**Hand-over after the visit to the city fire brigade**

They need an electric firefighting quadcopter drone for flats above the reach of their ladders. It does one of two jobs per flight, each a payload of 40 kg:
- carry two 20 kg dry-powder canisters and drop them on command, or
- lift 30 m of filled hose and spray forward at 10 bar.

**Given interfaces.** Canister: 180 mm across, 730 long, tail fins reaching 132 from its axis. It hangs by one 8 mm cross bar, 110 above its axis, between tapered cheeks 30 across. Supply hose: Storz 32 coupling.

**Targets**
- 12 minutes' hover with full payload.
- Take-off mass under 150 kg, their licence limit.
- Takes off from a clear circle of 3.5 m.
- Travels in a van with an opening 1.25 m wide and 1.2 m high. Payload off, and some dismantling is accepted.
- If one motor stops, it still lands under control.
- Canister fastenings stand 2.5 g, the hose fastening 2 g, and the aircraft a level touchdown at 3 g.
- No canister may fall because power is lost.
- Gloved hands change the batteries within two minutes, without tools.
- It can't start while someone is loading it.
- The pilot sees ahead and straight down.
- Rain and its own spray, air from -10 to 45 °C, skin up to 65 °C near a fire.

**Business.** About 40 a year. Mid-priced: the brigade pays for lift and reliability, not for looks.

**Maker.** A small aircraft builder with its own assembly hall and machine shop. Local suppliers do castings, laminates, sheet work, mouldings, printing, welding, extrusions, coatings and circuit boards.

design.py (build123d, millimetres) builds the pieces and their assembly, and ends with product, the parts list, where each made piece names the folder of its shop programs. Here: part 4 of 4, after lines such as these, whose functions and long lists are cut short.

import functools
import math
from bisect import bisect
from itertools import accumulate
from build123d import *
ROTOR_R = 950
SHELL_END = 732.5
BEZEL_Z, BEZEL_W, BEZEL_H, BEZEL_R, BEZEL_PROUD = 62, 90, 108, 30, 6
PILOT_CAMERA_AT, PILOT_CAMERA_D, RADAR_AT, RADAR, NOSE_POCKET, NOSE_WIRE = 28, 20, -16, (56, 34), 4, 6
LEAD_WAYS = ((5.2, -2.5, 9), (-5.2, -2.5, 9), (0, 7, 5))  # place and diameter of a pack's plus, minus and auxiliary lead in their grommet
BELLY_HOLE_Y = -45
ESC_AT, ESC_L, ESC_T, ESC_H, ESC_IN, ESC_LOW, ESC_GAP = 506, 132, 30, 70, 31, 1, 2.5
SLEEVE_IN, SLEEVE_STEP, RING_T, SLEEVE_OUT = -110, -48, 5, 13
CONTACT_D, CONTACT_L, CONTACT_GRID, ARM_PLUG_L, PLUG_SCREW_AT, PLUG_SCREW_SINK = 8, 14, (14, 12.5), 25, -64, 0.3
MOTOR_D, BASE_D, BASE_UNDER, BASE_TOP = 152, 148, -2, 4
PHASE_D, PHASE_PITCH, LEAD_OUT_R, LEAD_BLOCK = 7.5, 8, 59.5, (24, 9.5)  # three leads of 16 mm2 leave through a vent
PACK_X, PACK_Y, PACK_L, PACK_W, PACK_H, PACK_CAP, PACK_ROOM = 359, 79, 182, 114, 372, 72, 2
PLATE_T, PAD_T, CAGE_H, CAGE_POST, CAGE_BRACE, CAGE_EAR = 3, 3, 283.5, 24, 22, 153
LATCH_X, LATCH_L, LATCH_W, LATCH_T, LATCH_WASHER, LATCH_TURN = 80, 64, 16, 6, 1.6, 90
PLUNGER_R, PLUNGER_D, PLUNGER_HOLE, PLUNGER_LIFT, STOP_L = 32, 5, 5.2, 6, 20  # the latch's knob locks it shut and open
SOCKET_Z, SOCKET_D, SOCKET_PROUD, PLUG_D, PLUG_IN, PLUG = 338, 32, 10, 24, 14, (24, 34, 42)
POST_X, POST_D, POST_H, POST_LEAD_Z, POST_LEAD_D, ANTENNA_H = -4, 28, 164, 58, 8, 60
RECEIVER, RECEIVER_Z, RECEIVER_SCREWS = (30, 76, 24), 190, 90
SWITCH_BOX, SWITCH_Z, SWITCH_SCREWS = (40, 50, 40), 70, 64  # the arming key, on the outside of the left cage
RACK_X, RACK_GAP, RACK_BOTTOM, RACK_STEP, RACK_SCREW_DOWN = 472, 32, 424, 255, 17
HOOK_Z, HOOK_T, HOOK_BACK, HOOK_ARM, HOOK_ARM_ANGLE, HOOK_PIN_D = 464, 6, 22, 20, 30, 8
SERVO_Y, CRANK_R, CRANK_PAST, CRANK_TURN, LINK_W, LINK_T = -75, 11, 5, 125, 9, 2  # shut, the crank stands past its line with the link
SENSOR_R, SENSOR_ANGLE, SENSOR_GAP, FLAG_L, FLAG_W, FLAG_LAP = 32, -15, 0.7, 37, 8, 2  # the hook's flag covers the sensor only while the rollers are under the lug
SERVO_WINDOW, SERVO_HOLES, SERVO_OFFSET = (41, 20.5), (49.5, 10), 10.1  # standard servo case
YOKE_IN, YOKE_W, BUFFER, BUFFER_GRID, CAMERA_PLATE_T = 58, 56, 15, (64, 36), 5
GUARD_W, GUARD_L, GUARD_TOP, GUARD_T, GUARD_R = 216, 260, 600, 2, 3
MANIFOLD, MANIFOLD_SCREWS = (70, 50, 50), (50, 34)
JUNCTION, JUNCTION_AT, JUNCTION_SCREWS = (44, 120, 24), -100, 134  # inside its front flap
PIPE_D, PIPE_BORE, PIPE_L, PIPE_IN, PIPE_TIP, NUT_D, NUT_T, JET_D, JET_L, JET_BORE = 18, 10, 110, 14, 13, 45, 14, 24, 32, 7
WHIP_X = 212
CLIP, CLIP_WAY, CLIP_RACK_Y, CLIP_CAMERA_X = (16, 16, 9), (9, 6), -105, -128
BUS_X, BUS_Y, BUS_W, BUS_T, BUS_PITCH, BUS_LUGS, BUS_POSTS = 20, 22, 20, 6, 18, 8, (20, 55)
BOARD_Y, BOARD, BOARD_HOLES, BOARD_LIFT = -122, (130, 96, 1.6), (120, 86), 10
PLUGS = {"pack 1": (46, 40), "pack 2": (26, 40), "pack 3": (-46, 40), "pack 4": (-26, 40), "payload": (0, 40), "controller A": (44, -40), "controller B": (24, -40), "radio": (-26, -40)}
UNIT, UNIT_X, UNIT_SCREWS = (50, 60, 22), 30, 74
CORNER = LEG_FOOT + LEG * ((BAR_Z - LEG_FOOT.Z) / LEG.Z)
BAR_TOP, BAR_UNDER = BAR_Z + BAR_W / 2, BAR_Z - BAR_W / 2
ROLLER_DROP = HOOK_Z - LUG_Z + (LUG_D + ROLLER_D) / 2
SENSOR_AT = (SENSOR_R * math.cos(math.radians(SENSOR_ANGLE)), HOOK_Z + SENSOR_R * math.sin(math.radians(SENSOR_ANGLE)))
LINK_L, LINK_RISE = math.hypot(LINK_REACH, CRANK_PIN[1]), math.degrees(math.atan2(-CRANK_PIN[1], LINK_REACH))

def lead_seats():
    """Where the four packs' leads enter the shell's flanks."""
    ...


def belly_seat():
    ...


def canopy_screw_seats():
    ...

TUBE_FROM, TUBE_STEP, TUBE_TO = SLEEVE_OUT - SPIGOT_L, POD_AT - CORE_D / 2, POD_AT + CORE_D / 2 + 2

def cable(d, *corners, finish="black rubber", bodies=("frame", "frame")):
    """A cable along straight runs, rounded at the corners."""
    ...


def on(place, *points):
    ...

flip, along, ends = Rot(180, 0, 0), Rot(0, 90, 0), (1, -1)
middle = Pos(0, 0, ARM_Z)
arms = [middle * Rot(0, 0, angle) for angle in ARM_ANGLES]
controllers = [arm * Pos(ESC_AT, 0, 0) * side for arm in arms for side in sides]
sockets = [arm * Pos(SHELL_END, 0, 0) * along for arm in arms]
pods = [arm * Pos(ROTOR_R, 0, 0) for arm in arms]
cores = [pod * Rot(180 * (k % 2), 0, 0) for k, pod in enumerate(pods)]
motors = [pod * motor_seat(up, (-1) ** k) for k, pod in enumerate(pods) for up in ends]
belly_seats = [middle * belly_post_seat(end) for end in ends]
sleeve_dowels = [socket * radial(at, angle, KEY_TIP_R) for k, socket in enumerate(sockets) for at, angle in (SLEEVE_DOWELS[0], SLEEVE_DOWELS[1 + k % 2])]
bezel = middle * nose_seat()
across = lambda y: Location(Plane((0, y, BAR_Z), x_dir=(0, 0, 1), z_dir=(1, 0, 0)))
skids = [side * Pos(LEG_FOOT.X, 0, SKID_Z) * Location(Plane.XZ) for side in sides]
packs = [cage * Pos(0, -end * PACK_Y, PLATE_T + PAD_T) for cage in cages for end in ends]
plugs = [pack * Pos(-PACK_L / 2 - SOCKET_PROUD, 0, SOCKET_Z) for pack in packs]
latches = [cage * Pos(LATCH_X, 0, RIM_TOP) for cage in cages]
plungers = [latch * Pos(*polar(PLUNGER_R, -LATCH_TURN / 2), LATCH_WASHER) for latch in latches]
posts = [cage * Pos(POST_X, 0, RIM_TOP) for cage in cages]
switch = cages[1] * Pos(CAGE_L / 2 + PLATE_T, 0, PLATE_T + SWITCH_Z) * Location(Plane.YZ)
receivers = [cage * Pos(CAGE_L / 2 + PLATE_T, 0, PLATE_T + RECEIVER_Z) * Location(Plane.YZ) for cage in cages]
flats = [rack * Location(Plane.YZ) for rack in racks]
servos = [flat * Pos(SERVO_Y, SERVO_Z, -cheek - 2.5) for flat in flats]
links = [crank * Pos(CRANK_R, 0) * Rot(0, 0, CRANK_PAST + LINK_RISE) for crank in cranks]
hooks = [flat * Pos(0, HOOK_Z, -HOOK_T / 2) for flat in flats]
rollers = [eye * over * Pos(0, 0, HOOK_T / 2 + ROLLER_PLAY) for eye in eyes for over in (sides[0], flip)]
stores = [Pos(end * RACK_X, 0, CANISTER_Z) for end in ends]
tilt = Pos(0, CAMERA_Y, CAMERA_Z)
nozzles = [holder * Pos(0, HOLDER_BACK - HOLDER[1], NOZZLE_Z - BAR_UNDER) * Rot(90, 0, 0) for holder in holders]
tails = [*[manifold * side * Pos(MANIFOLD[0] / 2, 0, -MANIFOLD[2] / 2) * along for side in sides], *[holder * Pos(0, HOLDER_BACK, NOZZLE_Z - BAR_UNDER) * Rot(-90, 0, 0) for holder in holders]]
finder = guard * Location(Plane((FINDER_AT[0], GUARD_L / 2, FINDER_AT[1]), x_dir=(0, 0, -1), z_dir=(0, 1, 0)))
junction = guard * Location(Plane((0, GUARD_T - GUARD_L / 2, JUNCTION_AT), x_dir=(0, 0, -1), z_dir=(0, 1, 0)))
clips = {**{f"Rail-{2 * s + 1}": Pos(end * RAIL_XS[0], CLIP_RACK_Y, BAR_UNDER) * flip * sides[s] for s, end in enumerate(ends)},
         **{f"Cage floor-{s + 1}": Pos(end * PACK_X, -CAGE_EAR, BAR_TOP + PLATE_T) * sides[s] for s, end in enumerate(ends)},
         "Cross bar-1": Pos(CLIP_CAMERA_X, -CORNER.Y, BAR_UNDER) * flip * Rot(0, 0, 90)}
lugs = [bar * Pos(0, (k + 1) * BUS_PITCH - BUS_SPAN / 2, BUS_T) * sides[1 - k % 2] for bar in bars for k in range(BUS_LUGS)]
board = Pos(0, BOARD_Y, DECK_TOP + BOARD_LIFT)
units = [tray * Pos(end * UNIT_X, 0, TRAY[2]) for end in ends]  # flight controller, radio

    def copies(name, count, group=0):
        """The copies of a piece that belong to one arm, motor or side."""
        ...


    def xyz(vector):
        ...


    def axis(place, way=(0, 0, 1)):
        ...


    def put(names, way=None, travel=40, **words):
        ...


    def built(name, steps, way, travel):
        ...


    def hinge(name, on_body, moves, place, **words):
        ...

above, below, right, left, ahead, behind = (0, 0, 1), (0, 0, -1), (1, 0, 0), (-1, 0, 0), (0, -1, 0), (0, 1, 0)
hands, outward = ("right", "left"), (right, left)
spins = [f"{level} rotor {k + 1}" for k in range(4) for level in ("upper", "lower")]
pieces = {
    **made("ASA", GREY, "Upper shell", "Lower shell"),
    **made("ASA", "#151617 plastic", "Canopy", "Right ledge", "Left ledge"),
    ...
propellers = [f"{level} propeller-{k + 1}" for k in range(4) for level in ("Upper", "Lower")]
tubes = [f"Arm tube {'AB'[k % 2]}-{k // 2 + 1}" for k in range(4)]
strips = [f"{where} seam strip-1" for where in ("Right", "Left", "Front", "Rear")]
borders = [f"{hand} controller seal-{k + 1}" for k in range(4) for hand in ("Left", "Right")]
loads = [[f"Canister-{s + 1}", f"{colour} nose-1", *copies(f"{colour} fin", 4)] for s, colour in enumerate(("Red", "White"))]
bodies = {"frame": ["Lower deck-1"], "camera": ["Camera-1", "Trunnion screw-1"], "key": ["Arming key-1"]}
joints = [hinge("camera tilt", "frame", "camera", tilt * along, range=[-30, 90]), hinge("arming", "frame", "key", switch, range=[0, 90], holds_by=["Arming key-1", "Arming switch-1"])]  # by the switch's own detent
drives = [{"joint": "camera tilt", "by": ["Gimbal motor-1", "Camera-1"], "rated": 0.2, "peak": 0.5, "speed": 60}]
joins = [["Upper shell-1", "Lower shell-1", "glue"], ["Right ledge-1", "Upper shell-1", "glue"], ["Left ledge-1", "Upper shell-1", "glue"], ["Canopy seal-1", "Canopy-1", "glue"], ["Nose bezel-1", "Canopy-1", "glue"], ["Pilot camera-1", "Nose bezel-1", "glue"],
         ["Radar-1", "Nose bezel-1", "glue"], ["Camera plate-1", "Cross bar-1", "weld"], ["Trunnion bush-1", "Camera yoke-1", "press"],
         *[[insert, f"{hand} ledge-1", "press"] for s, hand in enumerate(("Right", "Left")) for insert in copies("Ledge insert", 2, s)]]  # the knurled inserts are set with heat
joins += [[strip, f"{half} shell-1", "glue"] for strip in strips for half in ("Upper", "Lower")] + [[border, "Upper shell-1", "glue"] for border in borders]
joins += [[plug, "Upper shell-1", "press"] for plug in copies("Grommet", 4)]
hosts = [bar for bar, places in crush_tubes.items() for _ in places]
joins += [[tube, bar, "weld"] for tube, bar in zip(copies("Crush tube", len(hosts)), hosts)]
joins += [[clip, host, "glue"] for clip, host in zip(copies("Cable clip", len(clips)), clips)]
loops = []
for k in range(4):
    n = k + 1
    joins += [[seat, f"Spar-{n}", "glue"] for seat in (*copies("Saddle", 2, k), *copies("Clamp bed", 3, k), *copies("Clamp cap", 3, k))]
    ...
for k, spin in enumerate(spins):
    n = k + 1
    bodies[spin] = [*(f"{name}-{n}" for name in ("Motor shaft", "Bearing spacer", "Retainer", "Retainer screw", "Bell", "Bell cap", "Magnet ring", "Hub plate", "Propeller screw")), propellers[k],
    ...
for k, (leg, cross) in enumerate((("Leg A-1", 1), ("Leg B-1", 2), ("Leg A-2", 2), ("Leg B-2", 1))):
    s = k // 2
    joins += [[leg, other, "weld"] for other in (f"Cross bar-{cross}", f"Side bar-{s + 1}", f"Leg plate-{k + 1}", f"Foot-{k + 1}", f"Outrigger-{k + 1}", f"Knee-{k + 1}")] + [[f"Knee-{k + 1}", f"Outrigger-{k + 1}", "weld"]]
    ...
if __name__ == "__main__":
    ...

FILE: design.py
    for s, hand in enumerate(hands):
        n, pin = s + 1, links[s] * Pos(0, 0, 17)
        joins += [[plate, f"Cage {part}-{n}", "weld"] for plate in (*copies("Cage end", 2, s), *copies("Cage side", 2, s)) for part in ("floor", "rim")]
        joins += [[side, end, "weld"] for side in copies("Cage side", 2, s) for end in (*copies("Cage end", 2, s), f"Cage divider-{n}")] + [[f"Hook bush-{n}", f"Hook-{n}", "press"]]
        joins += [[guide, f"Cage floor-{n}", "weld"] for guide in copies("Pack guide", 2, s)] + [[f"Latch stop-{n}", f"Cage rim-{n}", "press"]] + [[f"Crank stop-{n}", plate, "press"] for plate in copies("Rack plate", 2, s)]
        bodies.update({f"{hand} latch": [f"Pack latch-{n}", f"Plunger-{n}"], f"{hand} plunger": [f"Plunger knob-{n}"], f"{hand} crank": [f"Servo crank-{n}", f"Crank screw-{n}"], f"{hand} link": [f"Hook link-{n}"],
                       f"{hand} hook": [f"Hook-{n}", f"Hook bush-{n}", f"Hook screw-{n}", f"Roller pin-{n}", f"Roller pin clip-{n}"], f"{hand} canister": loads[s],
                       **{f"roller {k + 1}": [f"Hook roller-{k + 1}"] for k in (2 * s, 2 * s + 1)}})
        joints += [hinge(f"{hand} latch", "frame", f"{hand} latch", latches[s], range=[0, LATCH_TURN], after={f"{hand} plunger": PLUNGER_LIFT}, holds_by=[f"Plunger knob-{n}", f"Cage rim-{n}"]),
                   {"name": f"{hand} plunger", "type": "slide", "on": f"{hand} latch", "moves": f"{hand} plunger", "at": xyz(plungers[s].position), "axis": above, "range": [0, PLUNGER_LIFT],
                    "holds_by": [f"Plunger knob-{n}", f"Plunger-{n}"]},  # by the plunger's own spring
                   hinge(f"{hand} release", "frame", f"{hand} crank", servos[s], range=[0, CRANK_TURN]),
                   hinge(f"{hand} link", f"{hand} crank", f"{hand} link", pin),
                   hinge(f"{hand} hook", "frame", f"{hand} hook", hooks[s]),
                   *[hinge(f"roller {k + 1}", f"{hand} hook", f"roller {k + 1}", rollers[k]) for k in (2 * s, 2 * s + 1)],
                   {"name": f"{hand} drop", "type": "slide", "on": "frame", "moves": f"{hand} canister", "at": xyz(stores[s].position), "axis": below, "range": [0, 200], "comes_out": True},  # a free fall
                   *[{"name": f"pack {k + 1}", "type": "slide", "on": "frame", "moves": f"pack {k + 1}", "at": xyz(packs[k].position), "axis": above, "range": [0, 300], "comes_out": True,
                      "after": {f"plug {k + 1}": PLUG_IN + 2, f"{hand} plunger": PLUNGER_LIFT, f"{hand} latch": LATCH_TURN}, "holds_by": "hand"} for k in (2 * s, 2 * s + 1)],
                   *[{"name": f"plug {k + 1}", "type": "slide", "on": f"pack {k + 1}", "moves": f"plug {k + 1}", "at": xyz(plugs[k].position), "axis": outward[1 - s], "range": [0, PLUG_IN + 2],
                      "comes_out": True} for k in (2 * s, 2 * s + 1)]]  # its own latch holds it until the button is pressed; pulled, it hangs on its leads
        loops.append({"between": [f"{hand} link", f"{hand} hook"], "at": xyz((pin * Pos(LINK_L, 0)).position), "axis": axis(pin)})
        drives.append({"joint": f"{hand} release", "by": [f"Servo-{n}", f"Servo crank-{n}"], "rated": 2.3, "peak": 7, "speed": 190})  # geared to draw a canister home from 4 mm low, and to brake it as it rolls off

    # Order: centre frame and electrics, shell, landing frame, motors and outer arms, equipment, canopy, propellers, packs.
    # The controllers' leads are laid before the shell is bonded; the packs' leads go in through their slit grommets afterwards, and are bolted on through the canopy's opening
    pack_lugs, arm_lugs = (3, 5, 4, 2), (1, 7, 6, 0)

    def bolt_lugs(places):
        plus, minus = [[f"Cable lug-{BUS_LUGS * bar + k + 1}" for k in places] for bar in range(2)]
        return [put(plus, path=[[0, 0, 8], [8, 0, 0], [0, 0, 50]]), put(minus, above), put([name.replace("Cable lug", "Lug screw") for name in plus + minus], above)]

    order = [put("Lower deck-1"), put([*copies("Hanger", 4), *copies("Belly post", 2)], below), put([*copies("Hanger screw", 4), *copies("Belly post screw", 2)], above),
             put(copies("Clamp bed", 12), above), put(copies("Bed dowel", 8), below), put(copies("Bed screw", 8), below)]
    for k, socket in enumerate(sockets):
        n = k + 1
        order += [{"group": f"sleeve {n}", "steps": [put(f"Sleeve-{n}"), put(f"Arm socket-{n}", axis(socket, below)), put(f"Arm seal-{n}", axis(socket), 20), put(f"Shell cushion-{n}", in_place="wound")]},
                  *built(f"spar {n}", [put(f"Spar-{n}"), put(f"Spar liner-{n}", above, 15), put(f"@sleeve {n}", axis(socket), 80),
                                       *[put(f"Sleeve dowel-{j + 1}", axis(sleeve_dowels[j]), 15) for j in (2 * k, 2 * k + 1)], put(copies("Saddle", 2, k), above)], above, 60)]

    order += [put(copies("Clamp cap", 12), above), put(copies("Spar dowel", 12), above),
              *built("upper deck", [put("Upper deck-1"), put([*copies("Short insulator", 2), *copies("Long insulator", 2), *copies("Cover pillar", 2), *copies("Board standoff", 4), *copies("Tray pillar", 4)], above),
                                    put([*copies("Insulator screw", 4), *copies("Cover pillar screw", 2), *copies("Standoff screw", 4), *copies("Pillar screw", 4)], below)], above, 60), put(copies("Clamp bolt", 24), above, 70),
              put(copies("Busbar", 2), above, 70), put(copies("Busbar screw", 4), above), *bolt_lugs(arm_lugs),
              put("Power board-1", above, 60), put(copies("Board screw", 4), above), put(copies("Tray damper", 4), above), put("Tray-1", above), put(copies("Tray washer", 4), above), put(copies("Tray screw", 4), above),
              put(["Flight controller-1", "Radio-1"], above), put(copies("Unit screw", 4), above),
              *built("lower shell", [put("Lower shell-1"), put(strips, above, 30), put("Belly grommet-1", axis(belly_seat()), 15)], below, 200),
              *[put(f"{name}-{k + 1}", axis(seat), 20) for k, seat in enumerate(belly_seats) for name in ("Belly washer", "Belly screw")],
              *built("upper shell", [put("Upper shell-1"), put(["Right ledge-1", "Left ledge-1"], below, 260), *[put(f"Ledge insert-{k + 1}", axis(seat), 15) for k, seat in enumerate(canopy_screw_seats())],
                                     put(borders, in_place="wound")], above, 200),
              *[put(f"Grommet-{k + 1}", axis(seat), 15) for k, seat in enumerate(lead_seats())], *bolt_lugs(pack_lugs),
              put("Busbar cover-1", path=[[0, 0, 20], [0, -110, 0], [0, 0, 170]]), put(copies("Cover screw", 2), above),
              *built("landing frame", [put("Leg A-1"), put("Side bar-1", behind), put("Leg B-1", behind), put(copies("Cross bar", 2), left), put(["Leg A-2", "Leg B-2"], left), put("Side bar-2", below, 60),
                                       put(copies("Gusset", 4), below), put(copies("Outrigger", 2), right), put(copies("Outrigger", 2, 1), left), put(copies("Knee", 2), right), put(copies("Knee", 2, 1), left), put(copies("Rail", 4), below), put(copies("Crush tube", len(hosts)), above), put(copies("Leg plate", 4), above),
                                       put(copies("Foot", 4), below), put("Camera plate-1", above)], below, 150), put(copies("Leg bolt", 16), below, 150)]
    for k, place in enumerate(controllers):
        order += [put(f"Speed controller-{k + 1}", axis(place, behind), 60), put(copies("Controller screw", 2, k), axis(place, behind))]
    for s, out in enumerate(outward):
        steps = [put(f"Skid-{s + 1}")] + [put(f"Skid {part}-{2 * s + k + 1}", axis(skids[s], (0, 0, end)), travel) for k, end in enumerate(ends) for part, travel in (("collar", 330), ("boot", 265), ("tip", 30))]
        order += [*built(f"skid {s + 1}", steps, below, 50), put(copies("Skid bolt", 2, s), outward[1 - s], 50), put(copies("Tube plug", 2, s), out)]
    for k, motor in enumerate(motors):  # each is built, balanced and run on the bench, and goes on whole
        n, out, back = k + 1, axis(motor), axis(motor, below)
        steps = [put(f"Motor base-{n}"), put([f"Stator-{n}", f"Winding-{n}"], out, 60), put([f"Bearing outer ring-{2 * n}", f"Bearing inner ring-{2 * n}"], out), put(f"Motor shaft-{n}", out, 60), put(f"Bearing spacer-{n}", back, 50),
                 put([f"Bearing outer ring-{2 * n - 1}", f"Bearing inner ring-{2 * n - 1}"], back), put(f"Retainer-{n}", back), put(f"Retainer screw-{n}", back), put(f"@bell {n}", out, 90), put(copies("Bell screw", 4, k), out)]
        order += [{"group": f"bell {n}", "steps": [put(f"Bell-{n}"), put(f"Magnet ring-{n}", back)]}, {"group": f"motor {n}", "steps": steps}]
    for k, pod in enumerate(pods):  # the motors' leads are drawn out of the spigot and clicked into the plug, which then goes in
        n = k + 1
        order.append({"group": f"arm tube {n}", "steps": [put(tubes[k]), put(f"Nut bar-{n}", axis(pod, left), 80), put(f"Tube liner-{2 * n - 1}", above, 15), put(f"Tube liner-{2 * n}", below, 15)]})
        steps = [put(f"Pod fairing-{n}"), put(f"Pod core-{n}", above, 140), put(f"@arm tube {n}", axis(pod, left), 260), put(f"Pod pin-{n}", axis(cores[k], behind), 90),
                 *[put(copies("Fairing screw", 2, 2 * k + s), axis(pod, (0, end, 0))) for s, end in enumerate(ends)]]
        for m in (2 * k, 2 * k + 1):
            out = axis(motors[m])
            steps += [put(f"@motor {m + 1}", out), put(copies("Motor screw", 4, m), out, 75), put(f"Bell cap-{m + 1}", out), put(copies("Bell cap screw", 2, m), out)]
        order += built(f"outer arm {n}", [*steps, put(f"Arm plug-{n}", axis(pod, left)), put(f"Plug screw-{n}", axis(pod, ahead), 15)], axis(pod, right), 120)
    order.append(put(copies("Arm lock screw", 8), below))
    order += [*built("hose guard", [put("Hose guard-1"), put("Guard grommet-1", above, 15), put("Bridge-1", above), put("Manifold-1", below, 240), put(copies("Manifold screw", 4), above), put("Hose tail-1", right), put("Hose tail-2", left), put("Junction box-1", behind),
                                    put(copies("Junction screw", 2), ahead), put("Rangefinder-1", behind), put(copies("Rangefinder screw", 2), ahead), put("Water valve-1", below)], below, 250), put(copies("Guard screw", 4), below),
              put("Whip aerial-1", below), put("Whip nut-1", above), put(copies("Camera damper", 4), above), *built("yoke", [put("Camera yoke-1"), put("Trunnion bush-1", right)], above, 130), put(copies("Yoke washer", 4), above), put(copies("Yoke screw", 4), above),
              put(["Gimbal motor-1", "Camera-1"], ahead, 90), put(copies("Gimbal screw", 4), left), put("Trunnion screw-1", right)]
    for s, out in enumerate(outward):
        n, inward = s + 1, outward[1 - s]
        order += [*built(f"nozzle {n}", [put(f"Nozzle holder-{n}"), put(f"Hose tail-{n + 2}", behind), put(f"Nozzle pipe-{n}", ahead), put(f"Nozzle nut-{n}", ahead, 110), put(f"Jet-{n}", ahead)], ahead, 130),
                  put(copies("Holder screw", 2, s), above),
                  *built(f"cage {n}", [put(f"Cage floor-{n}"), put(copies("Cage side", 2, s), above), put(f"Cage divider-{n}", above, 300), put(copies("Pack guide", 2, s), above, 300), put(copies("Cage end", 2, s), above, 300),
                                       put(f"Cage rim-{n}", above), put(f"Latch stop-{n}", above),
                                       put(copies("Pack pad", 2, s), above, 320), put(f"Antenna post-{n}", above), put(f"Post screw-{n}", path=[[0, 0, -60], [0, PACK_Y, 0], [0, 0, 150]]), put(f"Satellite antenna-{n}", above), put(f"Satellite receiver-{n}", out),
                                       put(copies("Receiver screw", 2, s), out)], out, 260), put(copies("Cage bolt", 4, s), above, 45), put(copies("Cage nut", 4, s), below),
                  {"group": f"hook {n}", "steps": [put(f"Hook-{n}"), put(f"Hook bush-{n}", out), put(f"Hook link-{n}", inward), put(f"Hook screw-{n}", inward), put(f"Hook roller-{2 * n - 1}", out), put(f"Hook roller-{2 * n}", inward),
                                                   put(f"Roller pin-{n}", out), put(f"Roller pin clip-{n}", axis(flats[s], left), 15)]},
                  *built(f"rack {n}", [put(f"Rack plate-{2 * n - 1}"), put(f"Servo-{n}", inward), put(copies("Servo screw", 4, s), inward), put(f"Servo crank-{n}", out), put(f"Hook sensor-{n}", inward), put(f"Sensor nut-{n}", inward),
                                       put([*copies("Rack block", 2, s), *copies("Sway brace", 2, s)], below, 60), put(copies("Rack screw", 4, 2 * s), inward), put(copies("Sway pad", 4, s), below), put(f"Hook spacer-{2 * n - 1}", out),
                                       put(loads[s], below, 120),  # in use the canister comes last, and the servo shuts the hook under its lug
                                       put(f"@hook {n}", path=[[0, 0, -2], [0, -ends[s] * 22, 0], [ends[s] * 40, 0, 0]]), put(f"Crank screw-{n}", out), put(f"Hook spacer-{2 * n}", out), put(f"Rack plate-{2 * n}", above, 90), put(copies("Rack screw", 4, 2 * s + 1), out), put(f"Crank stop-{n}", out, 50),
                                       put(f"Hook pin-{n}", out, 50), put(f"Hook pin clip-{n}", axis(flats[s], left), 15)], below, 80), put(copies("Rack bolt", 2, s), above, 45)]
    order += [put(["Arming switch-1", "Arming key-1"], left), put(copies("Switch screw", 2), left)]
    order += [put(clip, axis(place), 15) for clip, place in zip(copies("Cable clip", len(clips)), clips.values())]
    order += [*built("canopy", [put("Canopy-1"), put("Canopy seal-1", in_place="wound"), put("Nose bezel-1", axis(bezel)), put(["Pilot camera-1", "Radar-1"], axis(bezel))], above, 300),
              *[put(f"Canopy screw-{k + 1}", axis(seat)) for k, seat in enumerate(canopy_screw_seats())],
              *[put(name, axis(motor)) for k, motor in enumerate(motors) for name in (propellers[k], f"Hub plate-{k + 1}", f"Propeller screw-{k + 1}")],
              *[put(bodies[f"pack {k + 1}"], above, 320) for k in range(4)], *[put(copies("Pack plug", 2, s), outward[1 - s], PLUG_IN + 2) for s in range(2)]]
    for s, latch in enumerate(latches):
        order += [put(f"Latch washer-{2 * s + 1}", above, 100), put(f"Pack latch-{s + 1}", above, 100, turn={"at": xyz(latch.position), "axis": above, "angle": LATCH_TURN}),
                  *[put(name, above, 100) for name in (f"Latch washer-{2 * s + 2}", f"Latch spring-{s + 1}", f"Latch screw-{s + 1}")], put([f"Plunger-{s + 1}", f"Plunger knob-{s + 1}"], above, 100)]

    cables = []
    plug = lambda name, high: on(board * Pos(*PLUGS[name]), (0, 0, BOARD[2]), (0, 0, high))
    lug = lambda bar, k, run, shift=0: on(lugs[BUS_LUGS * bar + k], (31, shift, 6), (31 + run, shift, 6))
    socket_ = lambda k, x, end, run: on(units[k], (x, end * UNIT[1] / 2, 13), (x, end * (UNIT[1] / 2 + run), 13))
    for k, (head, seat, place) in enumerate(zip(plugs, (0, 1, 3, 2), pack_lugs)):
        s, grommet_ = ends[k // 2], middle * lead_seats()[seat]

        def lead(across, high):
            start, turn, top = on(head, (high - PLUG[0] / 2 - 1, across, PLUG[2] / 2), (high - PLUG[0] / 2 - 1, across, 60), (high - 26, across + (-1) ** (k + 1) * 24, 150))
            outside, inside = on(grommet_, (across, high, 42), (across, high, -36))
            return [start, turn, top, (outside.X, outside.Y, top.Z), outside, inside]

        cables += [cable(d, *lead(x, y), *lug(bar, place, 34)[::-1]) for bar, (x, y, d) in enumerate(LEAD_WAYS[:2])]
        cables.append(cable(LEAD_WAYS[2][2], *lead(*LEAD_WAYS[2][:2]), (s * 100, -76, 848), *plug(f"pack {k + 1}", 37)[::-1]))
    for k, (arm, place) in enumerate(zip(arms, arm_lugs)):
        for up, end in enumerate(ends):
            feed = ESC_AT - ESC_L / 2 + 14
            for bar, z in enumerate((42, 51)):
                start = lug(bar, place, 0, end * 3)[0]
                cables.append(cable(6, start, (ends[k // 2] * 85, start.Y, start.Z), *on(arm, (180, end * 5, z + 8), (310, end * 5, z + 8), (400, end * 6, z), (feed, end * ESC_IN, z))))
            cables.append(cable(3, *socket_(0, 20 - 5.5 * (2 * k + up), 1, 20), (ends[k // 2] * 90, -72, 875), *on(arm, (170, end * 16, 50), (310, end * 16, 48), (400, end * 18, 34), (feed, end * ESC_IN, 33))))
            for phase in (-1, 0, 1):
                x, z, contact, y = ESC_AT - 4 + 9 * phase, 11 * phase - 6, (-phase * CONTACT_GRID[1], end * CONTACT_GRID[0] / 2), -phase * PHASE_PITCH
                cables.append(cable(PHASE_D, *on(arm, (x, end * ESC_IN, 52), (x, end * 6, 52), (x, end * 6, z), (550, end * 6, z), (605, *contact), (SHELL_END + SLEEVE_IN, *contact))))
                cables.append(cable(PHASE_D, *on(arm, (SHELL_END + TUBE_FROM + ARM_PLUG_L, *contact), (SHELL_END + 20, *contact), (ROTOR_R - 130, y, contact[1]), (ROTOR_R - LEAD_OUT_R, y, contact[1])),
                                    *on(motors[2 * k + up], (-LEAD_OUT_R, end * y, -14), (-LEAD_OUT_R, end * y, BASE_UNDER))))
    belly = lambda x, y: on(middle * Pos(*belly_seat().position), (x, y, 50), (x, y, -18))
    clipped = lambda host, shift=0: on(clips[host], (-24, shift, CLIP[2] / 2), (24, shift, CLIP[2] / 2))
    box = lambda x, y, z, *more: on(junction, (x, y, z), *more)
    cables += [*[cable(4, *plug(name, 26), (PLUGS[name][0], -196, 837), *socket_(k, x, -1, 30)[::-1]) for k, name, x in ((0, "controller A", 16), (0, "controller B", 2), (1, "radio", 0))],
               cable(3, *on(units[0], (-UNIT[0] / 2, 0, 12)), *on(units[1], (UNIT[0] / 2, 0, 12))),
               *[cable(3, *on(bezel, (0, at, BEZEL_PROUD - NOSE_POCKET), (0, at, -40)), *socket_(0, x, -1, 40)[::-1]) for at, x in ((PILOT_CAMERA_AT, -18), (RADAR_AT, -11))],
               cable(7, *plug("payload", 36), (-45, -80, 847), (-88, -24, 847), (-88, -24, 772), (-8, -42, 750), *belly(-4.5, -1), (-4.5, BELLY_HOLE_Y, 572), *box(-JUNCTION[0] / 2 - 36, 6, 12, (-JUNCTION[0] / 2, 6, 12))),
               cable(7, *on(units[0], (UNIT[0] / 2, 10, 12), (UNIT[0] / 2 + 30, 10, 12)), (86, -10, 850), (84, -10, 775), (8, -42, 750), *belly(4.5, -1), (4.5, BELLY_HOLE_Y, 572), *box(-JUNCTION[0] / 2 - 36, -6, 12, (-JUNCTION[0] / 2, -6, 12))),
               cable(3, *socket_(1, -16, 1, 24), (-84, -10, 850), (-84, -10, 775), (-4, -36, 750), *belly(0, 6), (25, -135, 622), (150, -230, 615), (WHIP_X, -CORNER.Y, 560), (WHIP_X, -CORNER.Y, BAR_TOP + 9)),
               cable(4, *box(0, -42, JUNCTION[2]), (42, 60, 503), (17, 60, 503)),
               cable(4, *box(-18, JUNCTION[1] / 2, 8), (-200, -110, 521), (-250, -150, 526), (-300, -150, 514), *clipped("Cage floor-2", -2.2), (-416, -150, 514), (-474, -150, 524), *on(switch, (70, 0, 19), (SWITCH_BOX[0] / 2, 0, 19))),
               cable(4, *box(10, 45, JUNCTION[2]), (-122, 60, 450), (-122, 143, 450), *on(finder, (-40, 0, 13), (-17, 0, 13))),
               cable(5, *box(JUNCTION[0] / 2, 52, 12, (60, 52, 12), (60, 132, 12)), *clipped("Cross bar-1"), *on(tilt, (-100, 0, 0), (-YOKE_IN, 0, 0)))]
    for s, end in enumerate(ends):
        cables += [cable(3.5, *box(JUNCTION[0] / 2, -end * 34, 12, (48, -end * 34, 12)), *clipped(f"Rail-{2 * s + 1}", 2 * end), *on(servos[s], (-SERVO_OFFSET, 0, -60), (-SERVO_OFFSET, 0, -26.7))),
                   cable(3.5, *box(JUNCTION[0] / 2, -end * 22, 18, (54, -end * 22, 18)), *clipped(f"Rail-{2 * s + 1}", -2 * end), *on(flats[s] * Pos(*SENSOR_AT), (0, 0, -70), (0, 0, -HOOK_T / 2 - SENSOR_GAP - 30))),
                   cable(4, *box(-10, -end * JUNCTION[1] / 2, 14), (end * 200, -114, 515), (end * 250, -152, 520), (end * 300, -152, 512), *clipped(f"Cage floor-{s + 1}", 2.2 * s), (end * 416, -154, 512), (end * 467, -154, 520), (end * 467, -70, 604), (end * 467, -10, 618), (end * 467, -10, BAR_TOP + PLATE_T + RECEIVER_Z - RECEIVER[1] / 2)),
                   cable(3, *on(posts[s], (0, 0, POST_H - 12), (0, 0, POST_LEAD_Z), (140, 0, POST_LEAD_Z), (140, 0, -10)), *on(receivers[s], (9, 62, 14), (9, RECEIVER[1] / 2, 14))),
                   cable(19, *on(tails[s], (0, 0, 35), (0, 0, 110)), (end * 200, -50, 425), *on(tails[s + 2], (0, 0, 130), (0, 0, 35)))]
    cables.append(cable(36, (0, 0, GUARD_TOP - GUARD_T - MANIFOLD[2] - 128), (0, 0, 190), (-150, -200, 90), (-420, -275, 62), (-665, 0, 50), (-790, -130, 20), (-540, -400, 20), (-340, -460, 75), (-110, -310, 19), (220, -90, 19), finish="white plastic"))

    turns = lambda count: {spin: -360 * count for spin in spins}

    product = {
        "name": "Firefighting drone, coaxial X8",
        "yearly": 40,
        "pieces": pieces,
        "bodies": bodies,
        "joins": joins,
        "joints": joints,
        "loops": loops,
        "followers": [{"joint": f"{hand} drop", "between": [f"Canister-{s + 1}", f"Hook roller-{2 * s + 1}"], "toward": 1} for s, hand in enumerate(hands)],
        "stops": [{"joint": f"{hand} latch", "at": at, "between": [f"Pack latch-{s + 1}", f"Latch stop-{s + 1}"]} for s, hand in enumerate(hands) for at in (0, LATCH_TURN)],
        "drives": drives,
        "tools": [{"on": f"Hook pin-{s + 1}", "at": [end * RACK_X, 0, HOOK_Z], "payload_kg": 20} for s, end in enumerate(ends)],
        "balances": True,
        # Main rail: four packs in parallel, 51.8 V (58.8 full), 500 A in hover (2700 rpm) and 1250 A peak (3600 rpm, 1.8 times the weight). Each pack's plug has two 25 mm2 leads to the busbars. Each pack has its own fuse and switch.
        # Each rotor: one speed controller, 200 A, fed by two 10 mm2 leads from the busbars, a CAN lead from the flight controller, and three 16 mm2 silicone phase leads (85 A in hover, 160 A peak) by way of the arm's plug. Sensorless, no brake.
        # All upper propellers turn clockwise. Cant and drag add on the second and fourth arm (0.126 N m of yaw for each newton) and cancel on the others: the mixer takes its yaw from those four rotors, which give as much as eight upright ones.
        # The power board doesn't hang on the busbars: each pack's auxiliary lead (supply, fused in the pack; enable; CAN) reaches it, so avionics and hooks work while the drives are dead. Packs 1 and 2 feed rail A, 3 and 4 rail B.
        # Rail A: 5 V 2 A for the flight controller's first input; 12 V 3.3 A for the radio and, behind a fuse, camera and valve, whose transistor is on the board; from that 5 V 1 A for rangefinder and satellite receivers.
        # Rail B: 5 V 2 A for the flight controller's second input; 12 V 3.3 A for both servos and both hook sensors. The flight controller feeds pilot's camera and radar; no lead outside the shell shares a converter with it.
        # Two looms, power and signal, reach the junction box; from there one lead each goes to valve, arming switch, rangefinder, camera, both servos, both hook sensors and both satellite receivers.
        # The drives go live only when the key is on and the pilot then arms from the remote, standing clear. The board holds that state, so that a key or lead that opens in flight changes nothing, and each pack holds its own while it gives current.
        # The stop button is on the remote: it stops the controllers by CAN and drops the enable. With the key off nothing arms: so the canisters are hung. A hook's sensor tells whether it is shut, and a pack whose plug is out is missing on CAN: while a hook or a plug is open the board refuses to arm, and then until the key is turned off and on again.
        # The canisters pass the skids by 31 and their boots by 24, and the fins pass feet and boots by 20: the flight controller lets them go together, and only within 2 deg of level. The cables of 19 and 36 are water hoses
        "cables": cables,
        "order": order,
        "show": [{"move": turns(2), "seconds": 1.5, "steady": True},
                 {"move": {**turns(4), "camera tilt": 70}, "seconds": 1.5, "steady": True},
                 {"move": {**turns(6), "right release": CRANK_TURN, "left release": CRANK_TURN}, "seconds": 1.5, "steady": True},
                 {"move": {**turns(8), "camera tilt": 0}, "seconds": 1.5, "steady": True}],
        # The payload of 40 kg is both canisters or 30 m of full hose; with the hose charged it flies with empty racks, so that hover current and motor torque are the same for either job
        "spec": {"grams": 126000, "volts": 51.8, "watts": 25000, "run_hours": 0.2,
                 "loads": [{"on": "Hook-1", "newtons": 500, "way": below, "at": [RACK_X, 0, HOOK_Z - ROLLER_DROP]},  # a canister at 2.5 g
                           {"on": "Manifold-1", "newtons": 800, "way": below, "at": [0, 0, GUARD_TOP - GUARD_T - MANIFOLD[2]]}],  # 30 m of full hose at 2 g
                 # The hoses carry the water from the valve and manifold to these; all its threads are made up with pipe sealant
                 "flows": [{"of": "water", "bar": 10, "in": xyz(*on(tails[s + 2], (0, 0, 32))), "out": xyz(*on(nozzle, (0, 0, PIPE_L - PIPE_IN - PIPE_TIP + JET_L - 3))), "bore": JET_BORE - 1} for s, nozzle in enumerate(nozzles)]},
    }
